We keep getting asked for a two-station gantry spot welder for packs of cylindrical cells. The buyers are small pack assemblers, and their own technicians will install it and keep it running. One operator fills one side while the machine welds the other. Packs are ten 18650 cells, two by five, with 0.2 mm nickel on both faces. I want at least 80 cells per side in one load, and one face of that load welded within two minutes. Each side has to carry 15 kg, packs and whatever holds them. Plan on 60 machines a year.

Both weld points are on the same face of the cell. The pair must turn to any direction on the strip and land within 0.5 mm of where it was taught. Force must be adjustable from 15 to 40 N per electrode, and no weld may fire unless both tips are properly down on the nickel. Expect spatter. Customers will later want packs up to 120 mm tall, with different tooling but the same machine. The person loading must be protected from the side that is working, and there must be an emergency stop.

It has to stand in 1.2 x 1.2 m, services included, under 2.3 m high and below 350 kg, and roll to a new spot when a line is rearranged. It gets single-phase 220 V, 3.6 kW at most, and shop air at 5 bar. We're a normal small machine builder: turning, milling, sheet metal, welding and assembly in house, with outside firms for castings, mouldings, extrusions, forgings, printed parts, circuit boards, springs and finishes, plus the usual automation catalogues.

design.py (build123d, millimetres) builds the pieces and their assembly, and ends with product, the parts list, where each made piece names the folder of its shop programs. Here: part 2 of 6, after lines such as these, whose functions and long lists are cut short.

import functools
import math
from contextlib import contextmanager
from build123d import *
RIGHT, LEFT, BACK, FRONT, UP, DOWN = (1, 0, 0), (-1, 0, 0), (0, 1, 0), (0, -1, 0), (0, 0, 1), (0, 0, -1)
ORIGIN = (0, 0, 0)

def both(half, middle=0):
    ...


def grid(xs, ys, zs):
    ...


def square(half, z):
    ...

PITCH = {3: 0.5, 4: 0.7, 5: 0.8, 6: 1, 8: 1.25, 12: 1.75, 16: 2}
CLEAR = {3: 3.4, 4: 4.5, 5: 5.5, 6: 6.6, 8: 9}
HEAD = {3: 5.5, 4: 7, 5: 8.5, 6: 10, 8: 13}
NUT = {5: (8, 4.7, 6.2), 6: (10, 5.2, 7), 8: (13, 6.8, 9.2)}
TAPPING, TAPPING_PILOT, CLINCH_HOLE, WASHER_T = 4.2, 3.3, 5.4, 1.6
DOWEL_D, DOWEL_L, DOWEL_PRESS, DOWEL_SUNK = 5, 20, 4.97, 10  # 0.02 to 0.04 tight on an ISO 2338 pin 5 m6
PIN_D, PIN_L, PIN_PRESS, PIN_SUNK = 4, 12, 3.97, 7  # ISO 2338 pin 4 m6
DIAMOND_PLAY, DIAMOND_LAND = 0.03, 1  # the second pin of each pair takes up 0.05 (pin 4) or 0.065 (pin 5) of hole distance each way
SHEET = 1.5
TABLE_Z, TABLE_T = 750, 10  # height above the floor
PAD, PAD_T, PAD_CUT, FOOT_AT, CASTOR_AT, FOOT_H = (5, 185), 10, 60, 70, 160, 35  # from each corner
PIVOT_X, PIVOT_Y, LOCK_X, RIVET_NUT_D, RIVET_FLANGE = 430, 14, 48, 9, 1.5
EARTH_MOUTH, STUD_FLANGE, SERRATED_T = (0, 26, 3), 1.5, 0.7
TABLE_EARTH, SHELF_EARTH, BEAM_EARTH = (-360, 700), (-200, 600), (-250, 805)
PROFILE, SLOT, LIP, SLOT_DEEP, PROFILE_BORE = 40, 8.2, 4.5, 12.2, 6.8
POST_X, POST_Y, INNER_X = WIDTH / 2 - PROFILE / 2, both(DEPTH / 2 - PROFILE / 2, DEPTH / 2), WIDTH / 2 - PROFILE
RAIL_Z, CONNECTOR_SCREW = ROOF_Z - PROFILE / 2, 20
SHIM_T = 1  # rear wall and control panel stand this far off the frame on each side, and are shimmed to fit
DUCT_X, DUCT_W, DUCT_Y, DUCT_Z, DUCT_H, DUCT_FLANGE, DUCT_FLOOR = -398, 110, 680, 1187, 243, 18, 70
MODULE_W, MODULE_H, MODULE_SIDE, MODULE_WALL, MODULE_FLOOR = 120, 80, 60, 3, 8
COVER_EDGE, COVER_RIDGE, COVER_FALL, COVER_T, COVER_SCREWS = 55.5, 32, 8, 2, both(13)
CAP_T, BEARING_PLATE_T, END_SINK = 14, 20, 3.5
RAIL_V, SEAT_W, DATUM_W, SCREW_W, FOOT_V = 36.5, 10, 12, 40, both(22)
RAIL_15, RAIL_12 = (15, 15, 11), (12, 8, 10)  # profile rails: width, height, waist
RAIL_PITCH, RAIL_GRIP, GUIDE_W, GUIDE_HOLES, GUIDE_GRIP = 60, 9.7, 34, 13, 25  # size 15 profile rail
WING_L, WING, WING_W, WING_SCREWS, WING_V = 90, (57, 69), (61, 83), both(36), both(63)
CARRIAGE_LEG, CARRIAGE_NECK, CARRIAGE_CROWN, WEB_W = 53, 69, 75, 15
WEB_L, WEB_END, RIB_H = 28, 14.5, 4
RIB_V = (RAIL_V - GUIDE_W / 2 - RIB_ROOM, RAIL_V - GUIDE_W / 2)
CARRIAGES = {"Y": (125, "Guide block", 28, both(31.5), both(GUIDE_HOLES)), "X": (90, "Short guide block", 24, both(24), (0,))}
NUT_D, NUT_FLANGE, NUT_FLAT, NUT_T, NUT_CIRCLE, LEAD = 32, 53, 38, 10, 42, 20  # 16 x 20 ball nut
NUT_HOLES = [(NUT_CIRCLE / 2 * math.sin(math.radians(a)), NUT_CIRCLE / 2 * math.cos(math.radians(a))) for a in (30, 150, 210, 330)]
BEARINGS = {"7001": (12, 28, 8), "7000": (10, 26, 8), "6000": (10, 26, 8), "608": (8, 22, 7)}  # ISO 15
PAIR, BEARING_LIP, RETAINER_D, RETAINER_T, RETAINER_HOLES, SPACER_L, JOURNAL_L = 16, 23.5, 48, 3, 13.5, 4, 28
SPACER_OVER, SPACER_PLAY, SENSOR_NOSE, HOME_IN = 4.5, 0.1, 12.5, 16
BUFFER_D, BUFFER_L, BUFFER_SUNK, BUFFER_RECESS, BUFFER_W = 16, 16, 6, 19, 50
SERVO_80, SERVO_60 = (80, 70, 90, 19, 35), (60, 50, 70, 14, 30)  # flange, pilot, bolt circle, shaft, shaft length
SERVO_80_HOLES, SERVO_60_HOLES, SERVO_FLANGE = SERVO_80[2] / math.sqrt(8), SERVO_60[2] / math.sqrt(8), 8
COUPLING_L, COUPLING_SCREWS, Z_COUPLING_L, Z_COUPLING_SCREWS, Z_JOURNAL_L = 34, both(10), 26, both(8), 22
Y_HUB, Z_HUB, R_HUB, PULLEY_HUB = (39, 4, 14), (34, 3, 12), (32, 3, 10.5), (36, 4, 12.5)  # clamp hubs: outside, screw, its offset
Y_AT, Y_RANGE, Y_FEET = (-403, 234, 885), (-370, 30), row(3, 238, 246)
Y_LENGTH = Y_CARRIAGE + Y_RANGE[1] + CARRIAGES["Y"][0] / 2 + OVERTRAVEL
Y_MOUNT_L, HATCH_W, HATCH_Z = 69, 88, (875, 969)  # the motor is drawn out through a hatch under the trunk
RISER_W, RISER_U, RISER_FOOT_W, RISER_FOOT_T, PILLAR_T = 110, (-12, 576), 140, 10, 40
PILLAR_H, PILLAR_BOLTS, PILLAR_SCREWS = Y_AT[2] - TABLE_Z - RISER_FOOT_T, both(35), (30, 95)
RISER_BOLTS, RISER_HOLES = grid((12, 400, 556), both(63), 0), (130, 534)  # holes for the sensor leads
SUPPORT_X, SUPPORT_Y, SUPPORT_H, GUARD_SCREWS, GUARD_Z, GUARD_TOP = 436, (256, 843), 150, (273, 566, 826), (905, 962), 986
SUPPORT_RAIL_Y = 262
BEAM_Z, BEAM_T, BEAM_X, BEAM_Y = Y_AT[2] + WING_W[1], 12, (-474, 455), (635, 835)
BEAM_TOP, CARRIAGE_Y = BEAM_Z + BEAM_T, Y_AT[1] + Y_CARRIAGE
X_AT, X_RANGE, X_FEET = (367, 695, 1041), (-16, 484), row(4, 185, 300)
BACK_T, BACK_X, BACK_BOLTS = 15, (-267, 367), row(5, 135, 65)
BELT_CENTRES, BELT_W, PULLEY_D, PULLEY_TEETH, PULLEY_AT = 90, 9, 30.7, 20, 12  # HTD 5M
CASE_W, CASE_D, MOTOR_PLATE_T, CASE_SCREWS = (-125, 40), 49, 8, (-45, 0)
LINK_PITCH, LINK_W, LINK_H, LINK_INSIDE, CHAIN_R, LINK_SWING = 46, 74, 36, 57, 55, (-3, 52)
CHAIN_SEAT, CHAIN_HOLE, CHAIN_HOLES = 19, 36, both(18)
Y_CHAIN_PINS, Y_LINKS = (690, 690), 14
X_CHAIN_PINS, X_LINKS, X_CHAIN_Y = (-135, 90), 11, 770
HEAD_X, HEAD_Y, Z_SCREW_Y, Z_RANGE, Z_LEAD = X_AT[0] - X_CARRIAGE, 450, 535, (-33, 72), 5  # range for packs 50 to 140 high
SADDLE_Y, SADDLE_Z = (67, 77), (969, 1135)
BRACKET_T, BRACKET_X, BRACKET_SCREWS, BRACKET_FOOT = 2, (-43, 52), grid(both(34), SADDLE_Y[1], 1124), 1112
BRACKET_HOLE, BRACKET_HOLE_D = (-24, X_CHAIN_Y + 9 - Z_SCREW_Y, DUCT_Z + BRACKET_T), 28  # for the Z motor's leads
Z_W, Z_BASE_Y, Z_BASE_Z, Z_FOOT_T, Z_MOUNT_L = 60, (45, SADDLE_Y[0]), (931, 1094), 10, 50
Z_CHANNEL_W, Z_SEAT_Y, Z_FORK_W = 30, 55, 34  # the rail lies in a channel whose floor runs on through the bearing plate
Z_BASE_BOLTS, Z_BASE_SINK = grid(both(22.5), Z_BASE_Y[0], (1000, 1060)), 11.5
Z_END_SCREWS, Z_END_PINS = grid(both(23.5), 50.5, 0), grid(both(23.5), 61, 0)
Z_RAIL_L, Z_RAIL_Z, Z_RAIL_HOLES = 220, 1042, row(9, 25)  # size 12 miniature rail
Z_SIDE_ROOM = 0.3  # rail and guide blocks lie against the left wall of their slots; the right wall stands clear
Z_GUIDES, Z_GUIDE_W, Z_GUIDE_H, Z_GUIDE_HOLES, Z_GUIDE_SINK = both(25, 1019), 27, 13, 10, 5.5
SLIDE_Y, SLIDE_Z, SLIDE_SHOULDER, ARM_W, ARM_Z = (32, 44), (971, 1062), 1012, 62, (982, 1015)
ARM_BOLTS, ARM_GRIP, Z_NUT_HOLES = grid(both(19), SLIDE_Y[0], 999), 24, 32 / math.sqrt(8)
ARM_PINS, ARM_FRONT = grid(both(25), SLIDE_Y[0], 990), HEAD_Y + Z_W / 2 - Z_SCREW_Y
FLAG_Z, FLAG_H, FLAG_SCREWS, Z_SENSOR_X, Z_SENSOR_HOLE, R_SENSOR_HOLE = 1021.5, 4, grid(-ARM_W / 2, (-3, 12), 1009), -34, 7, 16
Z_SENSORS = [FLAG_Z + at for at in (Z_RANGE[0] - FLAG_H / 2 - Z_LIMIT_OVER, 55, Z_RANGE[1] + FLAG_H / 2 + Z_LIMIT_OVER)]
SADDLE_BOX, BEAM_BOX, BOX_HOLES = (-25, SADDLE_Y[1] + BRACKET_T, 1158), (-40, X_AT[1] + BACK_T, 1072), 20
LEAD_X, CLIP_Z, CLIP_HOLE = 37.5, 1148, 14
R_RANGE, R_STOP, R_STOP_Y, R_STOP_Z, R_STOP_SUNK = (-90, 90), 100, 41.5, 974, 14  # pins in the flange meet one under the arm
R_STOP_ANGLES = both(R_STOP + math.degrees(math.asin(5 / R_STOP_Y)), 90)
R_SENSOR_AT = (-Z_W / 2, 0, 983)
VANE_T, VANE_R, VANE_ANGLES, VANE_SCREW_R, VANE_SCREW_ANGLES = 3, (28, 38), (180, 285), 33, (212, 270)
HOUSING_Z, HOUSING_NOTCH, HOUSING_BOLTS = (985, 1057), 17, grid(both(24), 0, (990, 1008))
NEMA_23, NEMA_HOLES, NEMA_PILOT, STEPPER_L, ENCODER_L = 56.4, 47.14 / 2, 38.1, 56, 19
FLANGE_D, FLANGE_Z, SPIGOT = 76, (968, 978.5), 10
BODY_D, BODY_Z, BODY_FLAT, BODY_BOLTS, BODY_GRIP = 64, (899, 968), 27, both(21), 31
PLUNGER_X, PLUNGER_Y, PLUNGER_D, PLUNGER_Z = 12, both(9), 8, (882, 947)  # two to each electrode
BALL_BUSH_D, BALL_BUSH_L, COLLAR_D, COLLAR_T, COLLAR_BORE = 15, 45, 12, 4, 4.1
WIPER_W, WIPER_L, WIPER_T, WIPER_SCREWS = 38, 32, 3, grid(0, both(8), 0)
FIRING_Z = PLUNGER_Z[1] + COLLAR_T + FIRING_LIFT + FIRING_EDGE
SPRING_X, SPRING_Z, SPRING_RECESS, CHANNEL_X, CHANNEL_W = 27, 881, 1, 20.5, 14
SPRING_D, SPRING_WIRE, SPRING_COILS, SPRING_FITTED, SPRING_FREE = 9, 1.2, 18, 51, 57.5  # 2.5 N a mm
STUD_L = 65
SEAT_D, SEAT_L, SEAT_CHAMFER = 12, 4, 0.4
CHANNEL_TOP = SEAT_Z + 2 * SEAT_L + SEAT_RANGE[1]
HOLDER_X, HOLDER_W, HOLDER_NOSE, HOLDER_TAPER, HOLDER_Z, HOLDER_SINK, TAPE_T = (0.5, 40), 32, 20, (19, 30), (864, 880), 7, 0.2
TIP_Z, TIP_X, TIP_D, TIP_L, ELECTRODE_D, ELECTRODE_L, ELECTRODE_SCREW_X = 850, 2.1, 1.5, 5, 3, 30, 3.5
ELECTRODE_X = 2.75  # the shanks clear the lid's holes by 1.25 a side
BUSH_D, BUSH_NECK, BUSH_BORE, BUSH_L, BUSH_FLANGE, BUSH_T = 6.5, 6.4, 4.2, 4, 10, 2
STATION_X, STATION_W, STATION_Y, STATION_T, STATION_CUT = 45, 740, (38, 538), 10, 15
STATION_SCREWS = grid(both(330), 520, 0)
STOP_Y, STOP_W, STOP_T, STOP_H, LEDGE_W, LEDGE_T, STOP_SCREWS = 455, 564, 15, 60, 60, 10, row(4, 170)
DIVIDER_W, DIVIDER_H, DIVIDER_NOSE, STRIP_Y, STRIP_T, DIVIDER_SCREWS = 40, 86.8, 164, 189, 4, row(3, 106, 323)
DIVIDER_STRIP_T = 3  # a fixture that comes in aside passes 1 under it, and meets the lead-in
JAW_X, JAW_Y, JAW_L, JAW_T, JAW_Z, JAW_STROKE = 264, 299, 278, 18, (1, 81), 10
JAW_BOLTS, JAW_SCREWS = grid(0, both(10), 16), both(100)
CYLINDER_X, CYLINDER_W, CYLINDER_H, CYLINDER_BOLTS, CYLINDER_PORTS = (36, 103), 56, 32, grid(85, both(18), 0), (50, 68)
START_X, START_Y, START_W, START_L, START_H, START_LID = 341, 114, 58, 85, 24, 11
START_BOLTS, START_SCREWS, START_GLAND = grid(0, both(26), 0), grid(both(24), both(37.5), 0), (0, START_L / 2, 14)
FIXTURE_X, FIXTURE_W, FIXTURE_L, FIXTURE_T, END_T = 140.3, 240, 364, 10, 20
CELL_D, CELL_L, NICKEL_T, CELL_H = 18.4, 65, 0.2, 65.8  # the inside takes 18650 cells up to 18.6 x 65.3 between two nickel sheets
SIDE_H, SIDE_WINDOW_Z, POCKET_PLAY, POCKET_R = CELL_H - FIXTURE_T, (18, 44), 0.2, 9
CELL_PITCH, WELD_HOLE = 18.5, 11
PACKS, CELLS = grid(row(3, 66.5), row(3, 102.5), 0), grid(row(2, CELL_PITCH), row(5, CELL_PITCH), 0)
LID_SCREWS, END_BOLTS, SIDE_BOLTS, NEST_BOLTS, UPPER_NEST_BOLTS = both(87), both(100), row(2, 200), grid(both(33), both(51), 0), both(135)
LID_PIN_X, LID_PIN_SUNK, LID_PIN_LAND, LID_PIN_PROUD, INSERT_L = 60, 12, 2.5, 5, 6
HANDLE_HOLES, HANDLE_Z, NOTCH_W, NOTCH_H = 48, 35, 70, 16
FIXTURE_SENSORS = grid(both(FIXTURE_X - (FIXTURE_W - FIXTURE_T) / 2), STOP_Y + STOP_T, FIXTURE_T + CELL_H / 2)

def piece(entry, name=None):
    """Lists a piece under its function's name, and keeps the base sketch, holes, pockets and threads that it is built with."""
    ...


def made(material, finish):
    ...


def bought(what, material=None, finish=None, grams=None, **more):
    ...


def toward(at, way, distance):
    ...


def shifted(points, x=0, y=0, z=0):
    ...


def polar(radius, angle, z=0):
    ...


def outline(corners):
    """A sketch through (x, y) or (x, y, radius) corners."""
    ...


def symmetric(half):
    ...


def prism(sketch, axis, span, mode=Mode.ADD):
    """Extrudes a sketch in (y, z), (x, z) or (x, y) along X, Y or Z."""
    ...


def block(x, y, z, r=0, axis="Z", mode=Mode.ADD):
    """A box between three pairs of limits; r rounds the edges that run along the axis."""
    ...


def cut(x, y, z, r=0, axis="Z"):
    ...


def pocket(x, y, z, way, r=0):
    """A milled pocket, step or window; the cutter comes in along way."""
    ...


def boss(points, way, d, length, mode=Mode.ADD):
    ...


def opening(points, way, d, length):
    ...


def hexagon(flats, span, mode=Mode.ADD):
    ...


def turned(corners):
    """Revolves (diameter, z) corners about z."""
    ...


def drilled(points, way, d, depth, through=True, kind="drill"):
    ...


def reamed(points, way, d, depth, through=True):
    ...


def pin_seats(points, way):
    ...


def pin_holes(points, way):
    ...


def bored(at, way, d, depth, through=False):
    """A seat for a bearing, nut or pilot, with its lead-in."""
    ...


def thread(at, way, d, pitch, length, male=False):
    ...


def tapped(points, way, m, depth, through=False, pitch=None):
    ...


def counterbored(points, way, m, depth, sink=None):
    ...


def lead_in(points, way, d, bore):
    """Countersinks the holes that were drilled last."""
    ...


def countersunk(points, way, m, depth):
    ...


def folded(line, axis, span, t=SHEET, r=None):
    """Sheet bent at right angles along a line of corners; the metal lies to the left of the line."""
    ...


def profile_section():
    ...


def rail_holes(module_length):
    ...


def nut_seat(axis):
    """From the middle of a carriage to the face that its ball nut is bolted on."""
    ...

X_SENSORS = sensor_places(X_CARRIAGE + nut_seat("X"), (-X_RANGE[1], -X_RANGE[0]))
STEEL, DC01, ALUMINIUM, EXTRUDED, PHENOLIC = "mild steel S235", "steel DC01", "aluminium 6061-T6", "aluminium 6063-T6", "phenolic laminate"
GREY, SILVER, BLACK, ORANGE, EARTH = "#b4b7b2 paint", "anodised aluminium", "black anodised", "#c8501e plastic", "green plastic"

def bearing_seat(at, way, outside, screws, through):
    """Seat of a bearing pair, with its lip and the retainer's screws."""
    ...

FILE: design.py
def guide_screws(axis):
    """Where the heads seat in the carriage."""
    _, _, height, places, holes = CARRIAGES[axis]
    return [p for u in places for v in both(RAIL_V) for p in shifted(grid(holes, both(GUIDE_HOLES), SEAT_W + height + GUIDE_GRIP), u, v)]


def module_carriage(axis):
    length, _, height, *_ = CARRIAGES[axis]
    u, v, seat, web = both(length / 2), both(WING[1]), SEAT_W + height, (nut_seat(axis) - WEB_L, nut_seat(axis))
    rib = seat - RIB_H
    block(u, v, (WEB_W, WING_W[1]))
    pocket(u, both(WING[0]), (CARRIAGE_CROWN, WING_W[1]), DOWN)
    for s, rib_v in zip((-1, 1), RIB_V):
        pocket(u, (s * COVER_RIDGE, s * WING[0]), (CARRIAGE_NECK, CARRIAGE_CROWN), DOWN)
        pocket(u, (s * rib_v, s * WING[1]), (WEB_W, seat), UP)
        pocket(u, (s * CARRIAGE_LEG, s * WING[1]), (seat, WING_W[0]), UP)
        if length > WING_L:
            for e in (-1, 1):
                pocket((e * WING_L / 2, e * (length / 2 + 10)), (s * CARRIAGE_LEG, s * (WING[1] + 10)), (WING_W[0] - 0.5, WING_W[1]), DOWN, 5.5)
    pocket((u[0], web[0]), both(RAIL_V), (WEB_W, rib), UP)
    pocket((web[1], u[1]), both(RAIL_V), (WEB_W, rib), UP)
    pocket((u[0] - 10, web[0]), both(10), (rib, SCREW_W + 10), UP, 9)
    pocket((web[1], u[1]), both(NUT_FLAT / 2 + 1), (rib - 14, SCREW_W + NUT_FLANGE / 2 + 1), LEFT, 13)
    bored((web[1], 0, SCREW_W), LEFT, NUT_D, 36)
    tapped([(web[1], a, SCREW_W + b) for a, b in NUT_HOLES], LEFT, 4, 12)
    for x, y, head in guide_screws(axis):
        top = CARRIAGE_CROWN if abs(y) < COVER_RIDGE else CARRIAGE_NECK
        counterbored([(x, y, top)], DOWN, 4, top - seat, top - head)
    tapped(grid(WING_SCREWS, WING_V, WING_W[1]), DOWN, 6, 15)
    reamed(grid(0, WING_V, WING_W[1]), DOWN, DOWEL_PRESS, DOWEL_SUNK, False)


@made(ALUMINIUM, SILVER)
def make_carriage():
    with BuildPart() as carriage:
        module_carriage("Y")
    return carriage.part


@made(ALUMINIUM, SILVER)
def make_short_carriage():
    with BuildPart() as carriage:
        module_carriage("X")
    return carriage.part


@made(STEEL, "blackened steel")
def make_retainer():
    with BuildPart() as ring:
        boss([ORIGIN], UP, RETAINER_D, RETAINER_T)
        opening([ORIGIN], UP, BEARING_LIP, RETAINER_T)
        countersunk(square(RETAINER_HOLES, RETAINER_T), DOWN, 3, RETAINER_T)
    return ring.part


@made("free-cutting steel 11SMnPb30", "blackened steel")
def make_spacer():
    journal = BEARINGS["7001"][0]
    with BuildPart() as ring:
        boss([ORIGIN], UP, journal + SPACER_OVER, SPACER_L)
        opening([ORIGIN], UP, journal + SPACER_PLAY, SPACER_L)
    return ring.part


def motor_mount(servo, holes, length, hub, coupling_screws):
    """Stands between bearing plate and motor; a key reaches the coupling through its window."""
    flange, pilot, _, _, shaft = servo
    block(both(flange / 2), both(flange / 2), (0, length), 3)
    bored((0, 0, length), DOWN, pilot, 5)
    bored(ORIGIN, UP, RETAINER_D + 0.3, RETAINER_T + 1)
    drilled([(0, 0, length)], DOWN, 44, length / 2, kind="circle")
    drilled([ORIGIN], UP, 44, length / 2, kind="circle")
    drilled(square(holes, length), DOWN, 6, length / 2)
    drilled(square(holes, 0), UP, 6, length / 2)
    pocket((8, flange / 2), both(6, -hub[2]), both(coupling_screws[1] + 6, length - shaft - 1), LEFT, 5)


@made(ALUMINIUM, SILVER)
def make_y_motor_mount():
    with BuildPart() as mount:
        motor_mount(SERVO_80, SERVO_80_HOLES, Y_MOUNT_L, Y_HUB, COUPLING_SCREWS)
    return mount.part


@made(ALUMINIUM, SILVER)
def make_riser_foot():
    with BuildPart() as foot:
        block(RISER_U, both(RISER_FOOT_W / 2), (0, RISER_FOOT_T), 2)
        drilled(grid(RISER_HOLES, 0, 0), UP, 48, RISER_FOOT_T, kind="circle")
        drilled(RISER_BOLTS, UP, CLEAR[6], RISER_FOOT_T)
        countersunk(grid(Y_FEET, PILLAR_BOLTS, 0), UP, 6, RISER_FOOT_T)
    return foot.part


@made(ALUMINIUM, SILVER)
def make_pillar():
    v = RISER_W / 2 - SHEET
    with BuildPart() as pillar:
        block(both(PILLAR_T / 2), both(v), (0, PILLAR_H), axis="X")
        tapped(grid(0, PILLAR_BOLTS, 0), UP, 6, 12)
        tapped(grid(0, FOOT_V, PILLAR_H), DOWN, 6, 14)
        tapped(grid(0, v, PILLAR_SCREWS), FRONT, 4, 10)
        tapped(grid(0, -v, PILLAR_SCREWS), BACK, 4, 10)
    return pillar.part


@made("aluminium 5052-H32", SILVER)
def make_riser_side():
    with BuildPart() as side:
        block(RISER_U, both(SHEET / 2), (0.5, PILLAR_H - 0.5), 1, "Y")
        opening(grid(Y_FEET[::2], -SHEET / 2, PILLAR_SCREWS), BACK, CLEAR[4], SHEET)
    return side.part


@made(EXTRUDED, SILVER)
def make_support_post():
    with BuildPart() as post:
        prism(profile_section(), "Z", (0, SUPPORT_H))
        tapped([ORIGIN], UP, 8, 20)
        tapped([(0, 0, SUPPORT_H)], DOWN, 8, 20)
    return post.part


SUPPORT_SPAN = (SUPPORT_Y[0] - PROFILE / 2, SUPPORT_Y[1] + PROFILE / 2)


@made(ALUMINIUM, SILVER)
def make_support_beam():
    h = PROFILE / 2
    with BuildPart() as beam:
        block(both(h), SUPPORT_SPAN, both(h))
        counterbored(grid(0, SUPPORT_Y, h), DOWN, 8, PROFILE, 15)
        tapped(shifted(grid(0, rail_holes(Y_LENGTH), h), y=SUPPORT_RAIL_Y), DOWN, 4, 9)
        tapped(grid(-h, GUARD_SCREWS, 0), RIGHT, 5, 10)
        tapped(grid(h, GUARD_SCREWS, 0), LEFT, 5, 10)
    return beam.part


SUPPORT_Z = TABLE_Z + SUPPORT_H + PROFILE / 2


@made(DC01, GREY)
def make_inner_guard():
    with BuildPart() as guard:
        block((-SHEET, 0), SUPPORT_SPAN, [z - SUPPORT_Z for z in GUARD_Z], 2, "X")
        opening(grid(0, GUARD_SCREWS, 0), LEFT, CLEAR[5], SHEET)
    return guard.part


@made(DC01, GREY)
def make_outer_guard():
    top = GUARD_TOP - SUPPORT_Z
    with BuildPart() as guard:
        folded([(SHEET, GUARD_Z[0] - SUPPORT_Z), (SHEET, top), (-PROFILE - 4, top)], "Y", SUPPORT_SPAN)
        opening(grid(0, GUARD_SCREWS, 0), RIGHT, CLEAR[5], SHEET)
    return guard.part


def chain_feet():
    """Screws of both chains' lower ends on the beam plate."""
    return shifted(grid(CHAIN_HOLES, CHAIN_HOLE, 0), Y_AT[0], Y_CHAIN_PINS[1]) + shifted(grid(-CHAIN_HOLE, CHAIN_HOLES, 0), X_CHAIN_PINS[1],
            X_CHAIN_Y)


@made(ALUMINIUM, SILVER)
def make_beam_plate():
    with BuildPart() as plate:
        block(BEAM_X, BEAM_Y, (0, BEAM_T), 2)
        counterbored(shifted(grid(WING_V, WING_SCREWS, BEAM_T), Y_AT[0], CARRIAGE_Y), DOWN, 6, BEAM_T)
        reamed(shifted(grid(WING_V, 0, BEAM_T), Y_AT[0], CARRIAGE_Y), DOWN, DOWEL_D, BEAM_T)
        counterbored(shifted(square(GUIDE_HOLES, BEAM_T), SUPPORT_X, CARRIAGE_Y), DOWN, 4, BEAM_T)
        counterbored(grid(BACK_BOLTS, X_AT[1] + BACK_T / 2, 0), UP, 6, BEAM_T)
        tapped(shifted(chain_feet(), z=BEAM_T), DOWN, 5, BEAM_T, True)
        tapped([(*BEAM_EARTH, BEAM_T)], DOWN, 6, BEAM_T, True)
    return plate.part


@made(ALUMINIUM, SILVER)
def make_beam_back():
    middle = X_AT[2] - BEAM_TOP
    with BuildPart() as back:
        block(BACK_X, (0, BACK_T), (0, MODULE_W), axis="Y")
        tapped(grid(BACK_BOLTS, BACK_T / 2, 0), UP, 6, 13)
        tapped([(X_AT[0] - u, 0, middle + v) for u, v, _ in grid(X_FEET, FOOT_V, 0)], BACK, 6, BACK_T, True)
        far, home, _ = (X_AT[0] - u for u, _, _ in X_SENSORS)
        drilled([(far, 0, middle)], BACK, 24, BACK_T, kind="circle")  # takes a 13 mm socket
        pocket((BACK_X[0] - 10, home + 11), (0, BACK_T), both(12, middle), BACK, 6.5)
        tapped(grid(BEAM_BOX[0], 0, both(BOX_HOLES, BEAM_BOX[2] - BEAM_TOP)), BACK, 4, BACK_T, True)
    return back.part


@made(ALUMINIUM, SILVER)
def make_motor_plate():  # slides on its four screws to tension the belt
    t, x, y = MOTOR_PLATE_T, MODULE_W / 2 - SHEET, (CASE_W[0] + SHEET + 0.5, CASE_W[1] - SHEET - 0.5)
    with BuildPart() as plate:
        block((-x, x - 0.5), y, (0, t), 3)
        drilled([(0, 0, t)], DOWN, RETAINER_D + 3, t, kind="circle")
        drilled(square(SERVO_80_HOLES, t), DOWN, CLEAR[6], t)
        bored((0, -BELT_CENTRES, 0), UP, SERVO_60[1], t, True)
        tapped(shifted(square(SERVO_60_HOLES, t), y=-BELT_CENTRES), DOWN, 5, t, True)
        tapped(grid(-x, CASE_SCREWS, t / 2), RIGHT, 3, 8)
    return plate.part


@made(DC01, GREY)
def make_belt_case():
    x, (rear, front) = MODULE_W / 2, CASE_W
    with BuildPart() as case:
        folded(symmetric([(x, 0), (x, CASE_D)]), "Y", (rear + 2 * SHEET, front - 2 * SHEET))
        folded([(front, 0), (front, CASE_D), (rear, CASE_D), (rear, 0)], "X", both(x - 2 * SHEET))
        opening(grid(-x, CASE_SCREWS, MOTOR_PLATE_T / 2), RIGHT, CLEAR[3], SHEET)
    return case.part


# ---------------------------------------------------------------- Z axis
@made(ALUMINIUM, SILVER)
def make_saddle():
    front, t = SADDLE_Y[0], SADDLE_Y[1] - SADDLE_Y[0]
    with BuildPart() as saddle:
        block(both(WING_L / 2), SADDLE_Y, SADDLE_Z, 2, "Y")
        counterbored(shifted(grid(WING_SCREWS, front, WING_V), z=X_AT[2]), BACK, 6, t)
        reamed(shifted(grid(0, front, WING_V), z=X_AT[2]), BACK, DOWEL_D, t)
        tapped([(x, front, z) for x, _, z in Z_BASE_BOLTS + BRACKET_SCREWS], BACK, 5, t, True)
        tapped(grid(Z_SENSOR_X - Z_SENSOR_HOLE, front, Z_SENSORS), BACK, 3, t, True)
    return saddle.part


@made(DC01, GREY)
def make_chain_bracket():
    y, top = SADDLE_Y[1], DUCT_Z + BRACKET_T
    with BuildPart() as bracket:
        folded([(X_CHAIN_Y + LINK_W / 2 - Z_SCREW_Y, top), (y, top), (y, BRACKET_FOOT)], "X", BRACKET_X, BRACKET_T)
        opening([BRACKET_HOLE], DOWN, BRACKET_HOLE_D, BRACKET_T)
        opening(BRACKET_SCREWS, BACK, CLEAR[5], BRACKET_T)
        opening(grid(SADDLE_BOX[0], y, both(BOX_HOLES, SADDLE_BOX[2])), BACK, TAPPING_PILOT, BRACKET_T)
        opening(shifted(grid(-CHAIN_HOLE, CHAIN_HOLES, top), X_CHAIN_PINS[0] - HEAD_X, X_CHAIN_Y - Z_SCREW_Y), DOWN, CLEAR[5], BRACKET_T)
    return bracket.part


@made(ALUMINIUM, BLACK)
def make_z_base():
    (front, back), (low, top), half = Z_BASE_Y, Z_BASE_Z, Z_CHANNEL_W / 2
    tip = 2 * Z_RAIL_Z - low
    with BuildPart() as base:
        block(both(Z_W / 2), Z_BASE_Y, (low, tip), axis="Y")
        pocket(both(Z_W / 2), (front, Z_SEAT_Y - 1), (top, tip), BACK)
        pocket(both(half), (front, Z_SEAT_Y - 1), (low, tip), BACK)
        pocket((-RAIL_12[0] / 2, RAIL_12[0] / 2 + Z_SIDE_ROOM), (Z_SEAT_Y - 1, Z_SEAT_Y), (low, tip), BACK)  # locates the rail
        for s in (-1, 1):
            pocket((s * (half - 3), s * (Z_W / 2 + 10)), (Z_SEAT_Y - 1, back), (top, tip + 10), BACK, 4.5)
        counterbored(Z_BASE_BOLTS, BACK, 5, back - front, Z_BASE_SINK)
        tapped(shifted(grid(0, Z_SEAT_Y, Z_RAIL_HOLES), z=Z_RAIL_Z), BACK, 3, 7)
        for z, way in ((low, UP), (top, DOWN)):
            tapped(shifted(Z_END_SCREWS, z=z), way, 5, 13)
            pin_seats(shifted(Z_END_PINS, z=z), way)
    return base.part


@made(ALUMINIUM, BLACK)
def make_z_bearing_plate():
    t = BEARING_PLATE_T
    with BuildPart() as plate:
        block(both(Z_W / 2), (-Z_W / 2, Z_BASE_Y[1]), (0, t), 3)
        bearing_seat((0, 0, t), DOWN, BEARINGS["7000"][1], square(RETAINER_HOLES, t), t)
        tapped(square(SERVO_60_HOLES, t), DOWN, 5, 15)
        pocket(both(Z_FORK_W / 2), (Z_W / 2, Z_BASE_Y[1] + 10), (0, t), DOWN, 3.2)  # rail and slide plate pass
        counterbored(shifted(Z_END_SCREWS, z=t), DOWN, 5, t)
        reamed(shifted(Z_END_PINS, z=t), DOWN, PIN_D, t)
    return plate.part

@made(ALUMINIUM, BLACK)
def make_z_motor_mount():
    with BuildPart() as mount:
        motor_mount(SERVO_60, SERVO_60_HOLES, Z_MOUNT_L, Z_HUB, Z_COUPLING_SCREWS)
        for s in (-1, 1):
            tapped([(s * Z_W / 2, CLIP_HOLE, CLIP_Z - Z_BASE_Z[1] - BEARING_PLATE_T)], (-s, 0, 0), 4, 7.5)
    return mount.part


@made(ALUMINIUM, BLACK)
def make_z_foot():
    with BuildPart() as foot:
        block(both(Z_W / 2), (-18, Z_BASE_Y[1]), (-Z_FOOT_T, 0), 3)
        bored(ORIGIN, DOWN, BEARINGS["608"][1], BEARINGS["608"][2] + 0.5)
        drilled([ORIGIN], DOWN, 18, Z_FOOT_T, kind="circle")
        counterbored(shifted(Z_END_SCREWS, z=-Z_FOOT_T), UP, 5, Z_FOOT_T)
        reamed(Z_END_PINS, DOWN, PIN_D, Z_FOOT_T)
    return foot.part


def z_guide_screws(y):
    return [p for z in Z_GUIDES for p in grid(both(Z_GUIDE_HOLES), y, both(Z_GUIDE_HOLES, z))]


@made(ALUMINIUM, BLACK)
def make_slide_plate():
    (front, back), stem, seat = SLIDE_Y, Z_CHANNEL_W / 2, Z_SEAT_Y - Z_GUIDE_H
    with BuildPart() as plate:
        block(both(Z_W / 2), SLIDE_Y, SLIDE_Z, axis="Y")
        for s in (-1, 1):
            pocket((s * stem, s * (Z_W / 2 + 10)), SLIDE_Y, (SLIDE_SHOULDER, SLIDE_Z[1] + 10), BACK, 5.5)
        pocket((-Z_GUIDE_W / 2, Z_GUIDE_W / 2 + Z_SIDE_ROOM), (seat, back), SLIDE_Z, FRONT)  # lines up both guide blocks
        counterbored(z_guide_screws(front), BACK, 3, seat - front, Z_GUIDE_SINK)
        tapped(ARM_BOLTS, BACK, 5, back - front, True)
        pin_seats(ARM_PINS, BACK)
    return plate.part


@made(ALUMINIUM, BLACK)
def make_head_arm():  # houses the Z ball nut
    front, h = ARM_FRONT, ARM_Z[1] - ARM_Z[0]
    length = SLIDE_Y[0] - front
    with BuildPart() as arm:
        block(both(ARM_W / 2), (front, SLIDE_Y[0]), ARM_Z)
        bored((0, 0, ARM_Z[0]), UP, 24, h, True)
        tapped(square(Z_NUT_HOLES, ARM_Z[0]), UP, 4, 12)
        drilled(shifted(ARM_BOLTS, y=-length), BACK, HEAD[5] + 1, length - ARM_GRIP, False, "counterbore")
        drilled(ARM_BOLTS, FRONT, CLEAR[5], ARM_GRIP)
        tapped(shifted(HOUSING_BOLTS, y=front), BACK, 5, 10)
        tapped(FLAG_SCREWS, RIGHT, 3, 8)
        pin_holes(ARM_PINS, FRONT)
        reamed([(0, HEAD_Y + R_STOP_Y - Z_SCREW_Y, ARM_Z[0])], UP, DOWEL_PRESS, 10, False)
    return arm.part


@made(DC01, "blackened steel")
def make_z_flag():
    low, top, tip = FLAG_SCREWS[0][2] - 5, FLAG_Z + FLAG_H / 2, SADDLE_Y[0] - 1
    with BuildPart() as flag:
        prism(outline([(-9, low, 2), (32, low, 2), (51, top - FLAG_H, 2), (tip, top - FLAG_H), (tip, top), (-9, top, 2)]), "X",
              (-ARM_W / 2 - SHEET, -ARM_W / 2))
        opening(FLAG_SCREWS, LEFT, CLEAR[3], SHEET)
    return flag.part


# ---------------------------------------------------------------- head
@made(ALUMINIUM, BLACK)
def make_spindle_housing():
    half, h = Z_W / 2, HOUSING_Z[1] - HOUSING_Z[0]
    with BuildPart() as housing:
        block(both(half), both(half), (0, h), 3)
        for s in (-1, 1):
            pocket((s * HOUSING_NOTCH, s * (half + 8)), (-half, -HOUSING_NOTCH), (-8, h - 16), BACK, 6.5)
        bearing_seat(ORIGIN, UP, BEARINGS["7001"][1], square(RETAINER_HOLES, 0), BEARING_PLATE_T)
        bored((0, 0, h), DOWN, NEMA_PILOT + 0.1, 3)  # NEMA 23 pilot
        drilled([(0, 0, h)], DOWN, 36, h - BEARING_PLATE_T, False, "circle")
        tapped(square(NEMA_HOLES, h), DOWN, 4, 9)
        drilled(shifted(HOUSING_BOLTS, 0, -HOUSING_NOTCH, -HOUSING_Z[0]), BACK, CLEAR[5], half + HOUSING_NOTCH)
        tapped([toward(R_SENSOR_AT, UP, R_SENSOR_HOLE - HOUSING_Z[0])], RIGHT, 3, 9)
        pocket((8, half), both(5, -R_HUB[2]), both(16, h - 22), LEFT, 4.5)  # for the coupling's key
    return housing.part


def spindle_profile():
    """(diameter, z) from the coupling's end down to the spigot; the flange's face is z = 0."""
    top, shoulder, journal = FLANGE_Z[1] - FLANGE_Z[0], HOUSING_Z[0] - FLANGE_Z[0], BEARINGS["7001"][0]
    end = shoulder + JOURNAL_L
    return [(9, end + 21), (10, end + 20.5), (10, end), (journal - 1.4, end), (journal, end - 0.7), (journal, shoulder), (16, shoulder), (16, top),
            (FLANGE_D - 2, top), (FLANGE_D, top - 1), (FLANGE_D, 1), (FLANGE_D - 2, 0), (SPIGOT - 0.03, 0), (SPIGOT - 0.03, -3.5), (SPIGOT - 1, -4)]


SPINDLE_THREAD, VANE_SCREWS = 10, [polar(VANE_SCREW_R, angle) for angle in VANE_SCREW_ANGLES]


@made("aluminium 7075-T6", BLACK)
def make_spindle():
    profile = spindle_profile()
    with BuildPart() as spindle:
        turned([(0, profile[0][1]), *profile, (0, profile[-1][1])])
        thread((0, 0, profile[2][1]), DOWN, 12, 1, SPINDLE_THREAD, male=True)
        tapped(grid(0, BODY_BOLTS, 0), UP, 5, FLANGE_Z[1] - FLANGE_Z[0], True)
        counterbored(VANE_SCREWS, UP, 3, FLANGE_Z[1] - FLANGE_Z[0])
        for angle in R_STOP_ANGLES:
            reamed([polar(FLANGE_D / 2, angle, R_STOP_Z - FLANGE_Z[0])], polar(-1, angle), DOWEL_PRESS, R_STOP_SUNK, False)
    return spindle.part


@made(STEEL, "blackened steel")
def make_home_vane():  # under the sensor at every negative R and at no positive one, so homing knows which way to turn
    first, last = VANE_ANGLES
    with BuildPart() as vane:
        with BuildSketch():
            Circle(VANE_R[1])
            Circle(VANE_R[0], mode=Mode.SUBTRACT)
            Polygon((0, 0), *[polar(FLANGE_D, angle)[:2] for angle in (first, (first + last) / 2, last)], align=None, mode=Mode.INTERSECT)
        extrude(amount=VANE_T)
        tapped(VANE_SCREWS, UP, 3, VANE_T, True)
    return vane.part


def plunger_places(z):
    return grid(both(PLUNGER_X), PLUNGER_Y, z)


@made(ALUMINIUM, BLACK)
def make_head_body():
    r, h = BODY_D / 2, BODY_Z[1] - BODY_Z[0]
    shoulder, roof = PLUNGER_Z[1] - BODY_Z[0], CHANNEL_TOP - BODY_Z[0]
    with BuildPart() as body:
        boss([ORIGIN], UP, BODY_D, h)
        for s in (-1, 1):
            pocket(both(r), (s * BODY_FLAT, s * r), (0, h), (0, -s, 0))
            pocket((s * CHANNEL_X, s * (r + 10)), both(CHANNEL_W / 2), (0, roof), UP, 6.5)  # for the spring and its seat
        for at in plunger_places(0):
            bored(at, UP, BALL_BUSH_D, BALL_BUSH_L)
        drilled(plunger_places(h), DOWN, PLUNGER_D + 1, h - BALL_BUSH_L)
        drilled(plunger_places(h), DOWN, COLLAR_D + 1, h - shoulder, False, "counterbore")
        tapped(grid(both(SPRING_X), 0, h), DOWN, 5, h - roof, True)
        tapped(WIPER_SCREWS, UP, 3, 8)
        reamed([(0, 0, h)], DOWN, SPIGOT, 5, False)
        drilled(grid(0, BODY_BOLTS, 0), UP, HEAD[5] + 1, h - BODY_GRIP, False, "counterbore")
        drilled(grid(0, BODY_BOLTS, h), DOWN, CLEAR[5], BODY_GRIP)
        tapped(grid(both(PLUNGER_X), BODY_FLAT, FIRING_Z - BODY_Z[0]), FRONT, 5, BODY_FLAT - PLUNGER_Y[1] - 3, True, pitch=0.5)
    return body.part


@made(PHENOLIC, "black plastic")
def make_wiper_plate():  # keeps the ball bushes in and the spatter out
    with BuildPart() as plate:
        block(both(WIPER_W / 2), both(WIPER_L / 2), (0, WIPER_T), 3)
        drilled(plunger_places(0), UP, PLUNGER_D + 0.2, WIPER_T)
        countersunk(WIPER_SCREWS, UP, 3, WIPER_T)
    return plate.part


@made("hardened shaft steel", "ground steel")
def make_plunger():  # ground shaft 8 h6
    length = PLUNGER_Z[1] - PLUNGER_Z[0]
    with BuildPart() as plunger:
        boss([ORIGIN], UP, PLUNGER_D, length)
        tapped([ORIGIN], UP, 4, 9)
        tapped([(0, 0, length)], DOWN, 4, 9)
    return plunger.part


@made("free-cutting steel 11SMnPb30", "blackened steel")
def make_stop_collar():  # ends the plunger's way down, and is the firing sensor's flag
    with BuildPart() as collar:
        boss([ORIGIN], UP, COLLAR_D, COLLAR_T)
        opening([ORIGIN], UP, COLLAR_BORE, COLLAR_T)
    return collar.part


@made("stainless steel 303", "stainless steel")
def make_spring_seat():  # a knurled thumb nut; a second one locks it
    with BuildPart() as seat:
        boss([ORIGIN], UP, SEAT_D, SEAT_L)
        chamfer(seat.edges().filter_by(GeomType.CIRCLE), SEAT_CHAMFER)
        tapped([ORIGIN], UP, 5, SEAT_L, True)
    return seat.part


@made("spring steel", "spring steel")
def make_spring():
    with BuildPart() as spring:
        boss([ORIGIN], UP, SPRING_D, SPRING_FITTED)
        opening([ORIGIN], UP, SPRING_D - 2 * SPRING_WIRE, SPRING_FITTED)
    return spring.part


@made(PHENOLIC, ORANGE)
def make_insulator():
    with BuildPart() as bush:
        boss([ORIGIN], UP, BUSH_FLANGE, BUSH_T)
        boss([ORIGIN], DOWN, BUSH_NECK, BUSH_L)
        opening([(0, 0, BUSH_T)], DOWN, BUSH_BORE, BUSH_T + BUSH_L)
    return bush.part


HOLDER_H = HOLDER_Z[1] - HOLDER_Z[0]


def holder(screw_side):
    """Hangs on two plungers, so it cannot turn. The clamp screw comes from the front on both holders: they are a mirrored pair."""
    half = [(HOLDER_X[0], HOLDER_W / 2, 0.5), (HOLDER_TAPER[0], HOLDER_W / 2, 3), (HOLDER_TAPER[1], HOLDER_NOSE / 2, 6), (HOLDER_X[1], HOLDER_NOSE / 2, 1)]
    prism(outline(half + [(x, -y, r) for x, y, r in reversed(half)]), "Z", (0, HOLDER_H))
    drilled(grid(PLUNGER_X, PLUNGER_Y, 0), UP, BUSH_D, HOLDER_H)
    drilled(grid(PLUNGER_X, PLUNGER_Y, 0), UP, BUSH_FLANGE + 1, HOLDER_SINK, False, "counterbore")
    drilled([(SPRING_X, 0, HOLDER_H)], DOWN, BUSH_FLANGE + 0.2, SPRING_RECESS, False, "counterbore")
    reamed([(ELECTRODE_X, 0, 0)], UP, ELECTRODE_D, HOLDER_H)
    tapped([(ELECTRODE_SCREW_X, screw_side * HOLDER_W / 2, HOLDER_H / 2)], (0, -screw_side, 0), 4, HOLDER_W / 2 + ELECTRODE_D)
    tapped([(HOLDER_X[1], 0, HOLDER_H / 2)], LEFT, 8, 11)


@made("copper", "copper")
def make_right_holder():
    with BuildPart() as right:
        holder(-1)
    return right.part


@made("copper", "copper")
def make_left_holder():
    with BuildPart() as left:
        holder(1)
    return left.part


@bought("spot welding pin 3 x 30 with offset tip 1.5, alumina-strengthened copper C15760", "copper", "copper", 1.7)
def make_electrode():
    with BuildPart() as electrode:
        boss([(0, 0, TIP_L)], UP, ELECTRODE_D, ELECTRODE_L - TIP_L)
        boss([(TIP_X - ELECTRODE_X, 0, 0)], UP, TIP_D, TIP_L)
    return electrode.part


@bought("glass-cloth insulating tape 16 x 0.2, self-adhesive, 30 long", "glass", "white plastic", 0.2)
def make_holder_tape():  # between the two poles
    with BuildPart() as tape:
        block((-TAPE_T, 0), both(HOLDER_W / 2 - 1), (0, HOLDER_H))
    return tape.part


@bought("linear ball bush 8 x 15 x 45, long, 431 N", "bearing steel", "ground steel", 31)
def make_ball_bush():
    return sleeve(PLUNGER_D + 0.04, BALL_BUSH_D - 0.01, BALL_BUSH_L)


@bought(f"ROD M5x{STUD_L}")
def make_force_stud():
    with BuildPart() as stud:
        boss([ORIGIN], DOWN, 5, STUD_L)
        chamfer(stud.edges().sort_by(Axis.Z)[0], 0.6)
    return stud.part


# ---------------------------------------------------------------- stations and fixture
def cylinder_bolts():
    return [(s * (JAW_X + x), JAW_Y + y, 0) for s in (-1, 1) for x, y, _ in CYLINDER_BOLTS]


def start_bolts():
    return [p for x in both(START_X) for p in shifted(START_BOLTS, x, START_Y)]


def guide_bolts(z):
    return grid(0, DIVIDER_SCREWS, z) + grid(STOP_SCREWS, STOP_Y + STOP_T / 2, z)


@made(PHENOLIC, ORANGE)
def make_station_plate():
    x, (front, rear) = STATION_W / 2, STATION_Y
    with BuildPart() as plate:
        prism(outline(symmetric([(x - STATION_CUT, front), (x, front + STATION_CUT), (x, rear)])), "Z", (-STATION_T, 0))
        countersunk(guide_bolts(-STATION_T), UP, 5, STATION_T)
        for points, m in ((STATION_SCREWS, 6), (cylinder_bolts(), 5), (start_bolts(), 4)):
            drilled(shifted(points, z=-STATION_T), UP, CLEAR[m], STATION_T)
    return plate.part


@made(PHENOLIC, ORANGE)
def make_divider():
    with BuildPart() as divider:
        prism(outline(symmetric([(4, DIVIDER_NOSE, 2), (DIVIDER_W / 2, STRIP_Y + 15, 10), (DIVIDER_W / 2, STOP_Y)])), "Z", (0, DIVIDER_H))
        tapped(grid(0, DIVIDER_SCREWS, 0), UP, 5, 12)
        tapped(grid(0, DIVIDER_SCREWS, DIVIDER_H), DOWN, 4, 11)
    return divider.part


@made(ALUMINIUM, BLACK)
def make_divider_strip():
    with BuildPart() as strip:
        block(both(DIVIDER_W / 2 - 1), (STRIP_Y, STOP_Y), (0, DIVIDER_STRIP_T), 1)
        countersunk(grid(0, DIVIDER_SCREWS, DIVIDER_STRIP_T), DOWN, 4, DIVIDER_STRIP_T)
    return strip.part


@made(PHENOLIC, ORANGE)
def make_back_stop():
    with BuildPart() as stop:
        block(both(STOP_W / 2), (0, STOP_T), (0, STOP_H), axis="Y")
        tapped(grid(STOP_SCREWS, STOP_T / 2, 0), UP, 5, 12)
        tapped(grid(STOP_SCREWS, STOP_T / 2, STOP_H), DOWN, 4, 12)
        tapped(shifted(FIXTURE_SENSORS, y=-STOP_Y), FRONT, 8, STOP_T, True, pitch=1)  # fixture sensors
    return stop.part


@made(PHENOLIC, ORANGE)
def make_stop_ledge():
    with BuildPart() as ledge:
        block(both(STOP_W / 2), (0, LEDGE_W), (0, LEDGE_T))
        countersunk(grid(STOP_SCREWS, STOP_T / 2, LEDGE_T), DOWN, 4, LEDGE_T)
    return ledge.part


@made(PHENOLIC, ORANGE)
def make_jaw():
    y = JAW_L / 2
    with BuildPart() as jaw:
        prism(outline([(0, 28 - y), (10, -y), (JAW_T, -y), (JAW_T, y), (10, y), (0, y - 28)]), "Z", JAW_Z)
        counterbored(JAW_BOLTS, RIGHT, 5, JAW_T)
        tapped(grid(JAW_T / 2, JAW_SCREWS, JAW_Z[1]), DOWN, 4, 10)
    return jaw.part


@made(PHENOLIC, "#8fb878 plastic")
def make_jaw_strip():  # green phenolic laminate
    with BuildPart() as strip:
        block(both(JAW_T / 2 - 0.5), (STRIP_Y - JAW_Y, JAW_L / 2), (0, STRIP_T))  # behind the jaw's face, and past its lead-in
        countersunk(grid(0, JAW_SCREWS, STRIP_T), DOWN, 4, STRIP_T)
    return strip.part


END_Y, SIDE_X = both(FIXTURE_L / 2 - END_T / 2), both(FIXTURE_W / 2 - FIXTURE_T / 2)
LID_PINS = [(x, y, 0) for x, y in zip(both(LID_PIN_X), END_Y)]


def fixture_bolts():
    return grid(END_BOLTS, END_Y, 0) + grid(SIDE_X, SIDE_BOLTS, 0) + NEST_BOLTS


def weld_plate():
    """Lid and floor have a hole at every cell: for the second face the fixture is turned over, its lid screwed down."""
    block(both(FIXTURE_W / 2), both(FIXTURE_L / 2), (0, FIXTURE_T))
    drilled([p for x, y, _ in PACKS for p in shifted(CELLS, x, y)], UP, WELD_HOLE, FIXTURE_T)


@made(PHENOLIC, ORANGE)
def make_fixture_floor():
    with BuildPart() as floor:
        weld_plate()
        countersunk(fixture_bolts(), UP, 4, FIXTURE_T)
    return floor.part


@made(PHENOLIC, ORANGE)
def make_fixture_lid():
    with BuildPart() as lid:
        weld_plate()
        counterbored(grid(LID_SCREWS, END_Y, FIXTURE_T), DOWN, 3, FIXTURE_T)
        drilled(LID_PINS, UP, 5.2, LID_PIN_PROUD + 1, False)
        lead_in(LID_PINS, UP, 7.6, 5.2)
    return lid.part


@made(PHENOLIC, ORANGE)
def make_fixture_end():
    with BuildPart() as end:
        block(both(FIXTURE_W / 2), both(END_T / 2), (0, CELL_H), axis="Y")
        pocket(both(NOTCH_W / 2), both(END_T / 2), both(NOTCH_H, CELL_H), FRONT, 4.5)
        counterbored(grid(both(HANDLE_HOLES), END_T / 2, HANDLE_Z), FRONT, 5, END_T)
        tapped(grid(END_BOLTS, 0, 0), UP, 4, 12)
        counterbored(grid(SIDE_X, -END_T / 2, CELL_H / 2), BACK, 3, END_T)
        tapped(grid(LID_SCREWS, 0, CELL_H), DOWN, 5, INSERT_L + 1)
        reamed([(-LID_PIN_X, 0, CELL_H)], DOWN, 5, LID_PIN_SUNK, False)
    return end.part


@made(PHENOLIC, ORANGE)
def make_fixture_side():
    half = FIXTURE_L / 2 - END_T
    with BuildPart() as side:
        block(both(FIXTURE_T / 2), both(half), (0, SIDE_H), axis="X")
        for y in sorted({y for _, y, _ in PACKS}):
            pocket(both(FIXTURE_T / 2), both(20, y), SIDE_WINDOW_Z, LEFT, 5)
        tapped(grid(0, SIDE_BOLTS, 0), UP, 4, 12)
        tapped(grid(0, UPPER_NEST_BOLTS, SIDE_H), DOWN, 4, 12)
        for s in (-1, 1):
            tapped([(0, s * half, CELL_H / 2)], (0, -s, 0), 3, 10)
    return side.part


def pack_pockets(depth, way):
    for x, y, _ in PACKS:
        pocket(both(CELL_PITCH + POCKET_PLAY, x), both(2.5 * CELL_PITCH + 2 * POCKET_PLAY, y), (0, depth), way, POCKET_R)


@made(PHENOLIC, ORANGE)
def make_nest():
    with BuildPart() as nest:
        block(both(FIXTURE_W / 2 - FIXTURE_T - 0.5), both(FIXTURE_L / 2 - END_T - 0.5), (0, END_T))
        pack_pockets(END_T, UP)
        tapped(NEST_BOLTS, UP, 4, 12)
    return nest.part


@made(PHENOLIC, ORANGE)
def make_upper_nest():  # holds the cells' upper ends and the nickel sheets on them
    with BuildPart() as nest:
        block(both(FIXTURE_W / 2), both(FIXTURE_L / 2 - END_T - 0.1), (0, FIXTURE_T))
        pack_pockets(FIXTURE_T, DOWN)
        countersunk(grid(SIDE_X, UPPER_NEST_BOLTS, FIXTURE_T), DOWN, 4, FIXTURE_T)
    return nest.part


# ---------------------------------------------------------------- standard parts
STANDARDS = {"Cap screw": "ISO4762 M", "Button screw": "ISO7380 M", "Countersunk screw": "ISO10642 M", "Set screw": "ISO4026 M",
             "Tapping screw": "TAPPING "}


def make_screw(kind, d, length):
    tip = [(0, -length), (0.78 * d, -length), (d, 0.12 * d - length)]
    with BuildPart() as screw:
        if kind == "Cap screw":
            turned(tip + [(d, 0), (HEAD[d], 0), (HEAD[d], 0.9 * d), (HEAD[d] - 0.2 * d, d), (0, d)])
            hexagon(0.8 * d, (0.45 * d, d), Mode.SUBTRACT)
        elif kind == "Countersunk screw":
            turned(tip + [(d, -0.62 * d), (2.24 * d, 0), (0, 0)])
            hexagon(0.62 * d, (-0.44 * d, 0), Mode.SUBTRACT)
        elif kind == "Tapping screw":
            turned([(0, -length), (0.2 * d, -length), (d, 0.8 * d - length), (d, 0), (1.9 * d, 0), (1.9 * d, 0.48 * d), (1.24 * d, 0.83 * d),
                    (0, 0.83 * d)])
            hexagon(0.6 * d, (0.38 * d, 0.83 * d), Mode.SUBTRACT)
        elif kind == "Set screw":
            turned(tip + [(d, 0), (0, 0)])
            hexagon(0.5 * d, (-0.4 * d, 0), Mode.SUBTRACT)
        else:
            turned(tip + [(d, 0), (1.9 * d, 0), (1.9 * d, 0.1 * d), (1.55 * d, 0.35 * d), (0.9 * d, 0.55 * d), (0, 0.55 * d)])
            hexagon(0.62 * d, (0.2 * d, 0.55 * d), Mode.SUBTRACT)
    return screw.part


def hex_nut(d, flats, height, pitch=None):
    with BuildPart() as nut:
        hexagon(flats, (0, height))
        opening([ORIGIN], UP, d, height)
        if pitch:
            thread(ORIGIN, UP, d, pitch, height)
    return nut.part


def sleeve(bore, outside, length):
    with BuildPart() as ring:
        boss([ORIGIN], UP, outside, length)
        opening([ORIGIN], UP, bore, length)
    return ring.part


def make_bearing_ring(number, inner):
    bore, outside, width = BEARINGS[number]
    wall = 0.32 * (outside - bore)
    return sleeve(bore, bore + wall, width) if inner else sleeve(bore + wall + 0.2, outside, width)


for number in BEARINGS:
    paired = {"bought": f"sealed angular contact ball bearing {number}, matched for light preload", "material": "bearing steel",
              "finish": "ground steel"}
    for ring in ("Inner", "Outer"):
        piece(paired if number[0] == "7" else {"bought": f"BEARING {number}"},
              f"{ring} ring {number}")(functools.partial(make_bearing_ring, number, ring == "Inner"))


def insert_nut(d):
    flats, metal, height = NUT[d]
    with BuildPart() as nut:
        add(hex_nut(d, flats, metal))
        turned([(d, metal), (0.94 * flats, metal), (0.8 * flats, height), (d, height)])
    return nut.part


@bought("ISO7040 M5")
def make_small_nut():
    return insert_nut(5)


@bought("ISO7040 M8")
def make_table_nut():
    return insert_nut(8)


@bought("ISO7040 M6")
def make_earth_nut():
    return insert_nut(6)


@bought("CLINCH M4")
def make_clinch_nut():
    with BuildPart() as nut:
        turned([(4, -0.9), (CLINCH_HOLE, -0.9), (CLINCH_HOLE, 0), (7.9, 0), (7.9, 2), (4, 2)])
    return nut.part


@bought("earth stud M6 x 10, for stud welding", "mild steel", "copper", 3)
def make_earth_stud():
    with BuildPart() as stud:
        boss([ORIGIN], UP, 10, STUD_FLANGE)
        boss([ORIGIN], UP, 6, STUD_FLANGE + 10)
        thread((0, 0, STUD_FLANGE), UP, 6, 1, 10, male=True)
    return stud.part


@bought("serrated lock washer DIN 6798 A, M6", "spring steel", "zinc steel", 0.4)
def make_serrated_washer():  # bites through the anodising
    return sleeve(6.4, 11, SERRATED_T)


@bought("earth lug 2.5 to 4 mm2, M6", "copper", "tin", 3)
def make_earth_lug():
    with BuildPart() as lug:
        block(both(6), (-6, 16), (0, 1), 5)
        boss([EARTH_MOUTH], FRONT, 5.8, 14)
        opening([EARTH_MOUTH], FRONT, 4.1, 9)
        opening([ORIGIN], UP, 6.4, 3)
    return lug.part


@bought("ISO4032 M16")
def make_foot_nut():
    return hex_nut(16, 24, 14.8)


def bearing_nut(d, pitch, outside, height):
    with BuildPart() as nut:
        turned([(d, 0), (d + 4, 0), (outside, 1.2), (outside, height), (d, height)])
        with PolarLocations(outside / 2, 4):
            Box(3, 3, 2 * height, mode=Mode.SUBTRACT)
        thread(ORIGIN, UP, d, pitch, height)
    return nut.part


@bought("self-locking slotted bearing nut M12x1, 22 x 5.4", "steel", "bright steel", 9)
def make_lock_nut():
    return bearing_nut(12, 1, 22, 5.4)


@bought("self-locking slotted bearing nut M10x0.75, 18 x 5.2", "steel", "bright steel", 6)
def make_z_lock_nut():
    return bearing_nut(10, 0.75, 18, 5.2)


@bought("hex lock nut M12x1.5, 15 across flats, 2.8 high", "brass", "nickel", 2)
def make_small_gland_nut():
    return hex_nut(12, 15, 2.8, 1.5)


@bought("hex lock nut M16x1, 19 across flats, 2.5 high", "brass", "nickel", 2.4)
def make_panel_nut():
    return hex_nut(16, 19, 2.5, 1)


@bought("hex lock nut M20x1.5, 24 across flats, 3 high", "brass", "nickel", 4.7)
def make_gland_nut():
    return hex_nut(20, 24, 3, 1.5)


@bought("hex lock nut M19x1, 22 across flats, 2.5 high", "brass", "nickel", 2.9)
def make_barrel_nut():
    return hex_nut(19, 22, 2.5, 1)


@bought("ISO7089 M6")
def make_washer():
    return sleeve(6.4, 12, WASHER_T)


@bought("ISO7089 M5")
def make_small_washer():
    return sleeve(5.3, 10, 1)


@bought("NYLON M5")
def make_nylon_washer():
    return sleeve(5.3, 10, 1)


@bought("DIN137 M8")
def make_wave_washer():
    return sleeve(8.4, 16, 0.5)


def parallel_pin(d, length):
    with BuildPart() as pin:
        boss([ORIGIN], UP, d, length)
        chamfer(pin.edges().filter_by(GeomType.CIRCLE), 0.4)
    return pin.part


@bought(f"ISO2338 {DOWEL_D}x{DOWEL_L}")
def make_dowel():
    return parallel_pin(DOWEL_D, DOWEL_L)


@bought(f"ISO2338 {PIN_D}x{PIN_L}")
def make_small_dowel():
    return parallel_pin(PIN_D, PIN_L)


def diamond_pin(d, length, seated):
    """The round shank ends below the face that it is pressed into; the head bears only on two lands, toward +y and -y."""
    head, shank = d - DIAMOND_PLAY, seated - 0.5
    with BuildPart() as pin:
        turned([(0, shank), (head, shank), (head, length - 1), (head - 1, length), (0, length)])
        prism(outline(symmetric([(DIAMOND_LAND / 2, -d / 2), (d / 3, 0), (DIAMOND_LAND / 2, d / 2)])), "Z", (shank, length), Mode.INTERSECT)
        turned([(0, 0), (d - 0.8, 0), (d, 0.4), (d, shank), (0, shank)])
    return pin.part


@bought(f"diamond locating pin {DOWEL_D} m6 x {DOWEL_L}, head {DOWEL_D - DIAMOND_PLAY:g}, hardened", "steel", "ground steel", 2.3)
def make_diamond_pin():
    return diamond_pin(DOWEL_D, DOWEL_L, DOWEL_SUNK)


@bought(f"diamond locating pin {PIN_D} m6 x {PIN_L}, head {PIN_D - DIAMOND_PLAY:g}, hardened", "steel", "ground steel", 0.9)
def make_small_diamond_pin():
    return diamond_pin(PIN_D, PIN_L, PIN_SUNK)


@bought("locating pin 5 x 17 with tapered nose and grooved shank", "steel", "bright steel", 2.5)
def make_lid_pin():  # without its three raised grooves, which bite into the laminate
    with BuildPart() as pin:
        turned([(0, -LID_PIN_SUNK), (4.2, -LID_PIN_SUNK), (5, 0.4 - LID_PIN_SUNK), (5, LID_PIN_LAND), (2.5, LID_PIN_PROUD), (0, LID_PIN_PROUD)])
    return pin.part


@bought("screw-in thread insert M3, outside M5 x 6, steel", "steel", "zinc steel", 0.6)
def make_thread_insert():
    with BuildPart() as insert:
        boss([ORIGIN], DOWN, 5, INSERT_L)
        thread(ORIGIN, DOWN, 5, PITCH[5], INSERT_L, male=True)
        tapped([ORIGIN], DOWN, 3, INSERT_L, True)
    return insert.part


def circlip(groove, t):
    with BuildPart() as clip:
        add(sleeve(groove, groove + 3.4, t))
        cut((0, groove), both(0.6), (0, t))
    return clip.part


@bought("external circlip DIN 471 10 x 1", "spring steel", "blackened steel", 0.4, flexible=True)
def make_circlip():
    return circlip(9.6, 1)


@bought("external circlip DIN 471 8 x 0.8", "spring steel", "blackened steel", 0.2, flexible=True)
def make_z_circlip():
    return circlip(7.6, 0.8)


@bought("FOOT 10x3")
def make_buffer():
    with BuildPart() as buffer:
        boss([ORIGIN], DOWN, 10, 3)
    return buffer.part


@bought("polyurethane bumper 16 x 16, 90 Shore A, 7 J", "rubber", "black rubber", 4)
def make_end_buffer():
    with BuildPart() as buffer:
        boss([ORIGIN], UP, BUFFER_D, BUFFER_L)
    return buffer.part


@bought("STANDOFF M3x8")
def make_standoff():
    return sleeve(3, 4.2, 8)


@bought("rivet nut M6, flat head, steel", "mild steel", "zinc steel", 4)
def make_rivet_nut():
    with BuildPart() as nut:
        turned([(6, RIVET_FLANGE), (13, RIVET_FLANGE), (13, 0), (RIVET_NUT_D, 0), (RIVET_NUT_D, -12), (6, -12)])
        thread((0, 0, RIVET_FLANGE), DOWN, 6, 1, 12 + RIVET_FLANGE)
    return nut.part


@bought("shoulder screw 8 x 5, M6", "steel", "blackened steel", 9)
def make_door_pivot():
    with BuildPart() as pivot:
        turned([(0, -10), (6, -10), (6, 0), (8, 0), (8, 5), (13, 5), (13, 10), (0, 10)])
        hexagon(4, (7, 10), Mode.SUBTRACT)
        thread(ORIGIN, DOWN, 6, 1, 10, male=True)
    return pivot.part


@bought("hammer nut for profile 40, slot 8, M5, steel", "mild steel", "zinc steel", 5)
def make_slot_nut():
    with BuildPart() as nut:
        prism(outline(symmetric([(7, -5), (9.5, -2.5), (9.5, 0), (3.9, 0), (3.9, 2.2)])), "X", both(3.9))
        tapped([(0, 0, 2.2)], DOWN, 5, 7.2, True)
    return nut.part


@bought("T-slot nut for profile, slot 8, M5, drop-in with ball, steel", "mild steel", "zinc steel", 14.3)
def make_spring_nut():  # its sprung ball keeps it at any height in an upright slot
    with BuildPart() as nut:
        prism(outline(symmetric([(4.35, -6.4), (6.75, -4), (6.75, 0), (3.9, 0), (3.9, 1.2)])), "X", (-8, 14))
        with Locations((9, 0, -5.95)):
            Sphere(1.75)
        tapped([(0, 0, 1.2)], DOWN, 5, 7.6, True)
    return nut.part


@bought("slotted shim 20 x 20 x 1 for M5", "stainless steel", "stainless steel", 2.5)
def make_shim():
    with BuildPart() as shim:
        block(both(10), both(10), (0, SHIM_T), 2)
        cut((-15, 3), both(3), (0, SHIM_T), 2.9)
    return shim.part

@bought("inner corner connector for profile 40, slot 8", "cast steel", "zinc steel", 42)
def make_corner_connector():
    deep = LIP + 5
    with BuildPart() as connector:
        prism(outline([(30, 1), (30, deep), (-deep, deep), (-deep, -30), (-1, -30), (-1, 1)]), "Y", both(3.9))
        block((2, 30), both(6.5), (LIP, deep))
        block((-deep, -LIP), both(6.5), (-30, deep))
        tapped([(CONNECTOR_SCREW, 0, 1)], UP, 6, deep - 1, True)
        tapped([(-1, 0, -CONNECTOR_SCREW)], LEFT, 6, deep - 1, True)
    return connector.part


@bought("cover strip for slot 8, 920 long", "PVC", "light grey plastic", 35)
def make_slot_strip():
    with BuildPart() as strip:
        prism(outline(symmetric([(SLOT / 2, 0), (SLOT / 2, -LIP), (SLOT / 2 + 0.5, -LIP), (3.2, -LIP - 2), (3.2, -1)])), "X", both(INNER_X))
    return strip.part


@bought("machine foot M16 x 100, pressed steel base 80", "zinc steel", "zinc steel", 260)
def make_foot():
    with BuildPart() as foot:
        turned([(0, 0), (80, 0), (80, 6), (30, 20), (16, 22), (16, FOOT_H + 100), (0, FOOT_H + 100)])
        hexagon(22, (FOOT_H - 9, FOOT_H))
        thread((0, 0, FOOT_H), UP, 16, 2, 100, male=True)
    return foot.part
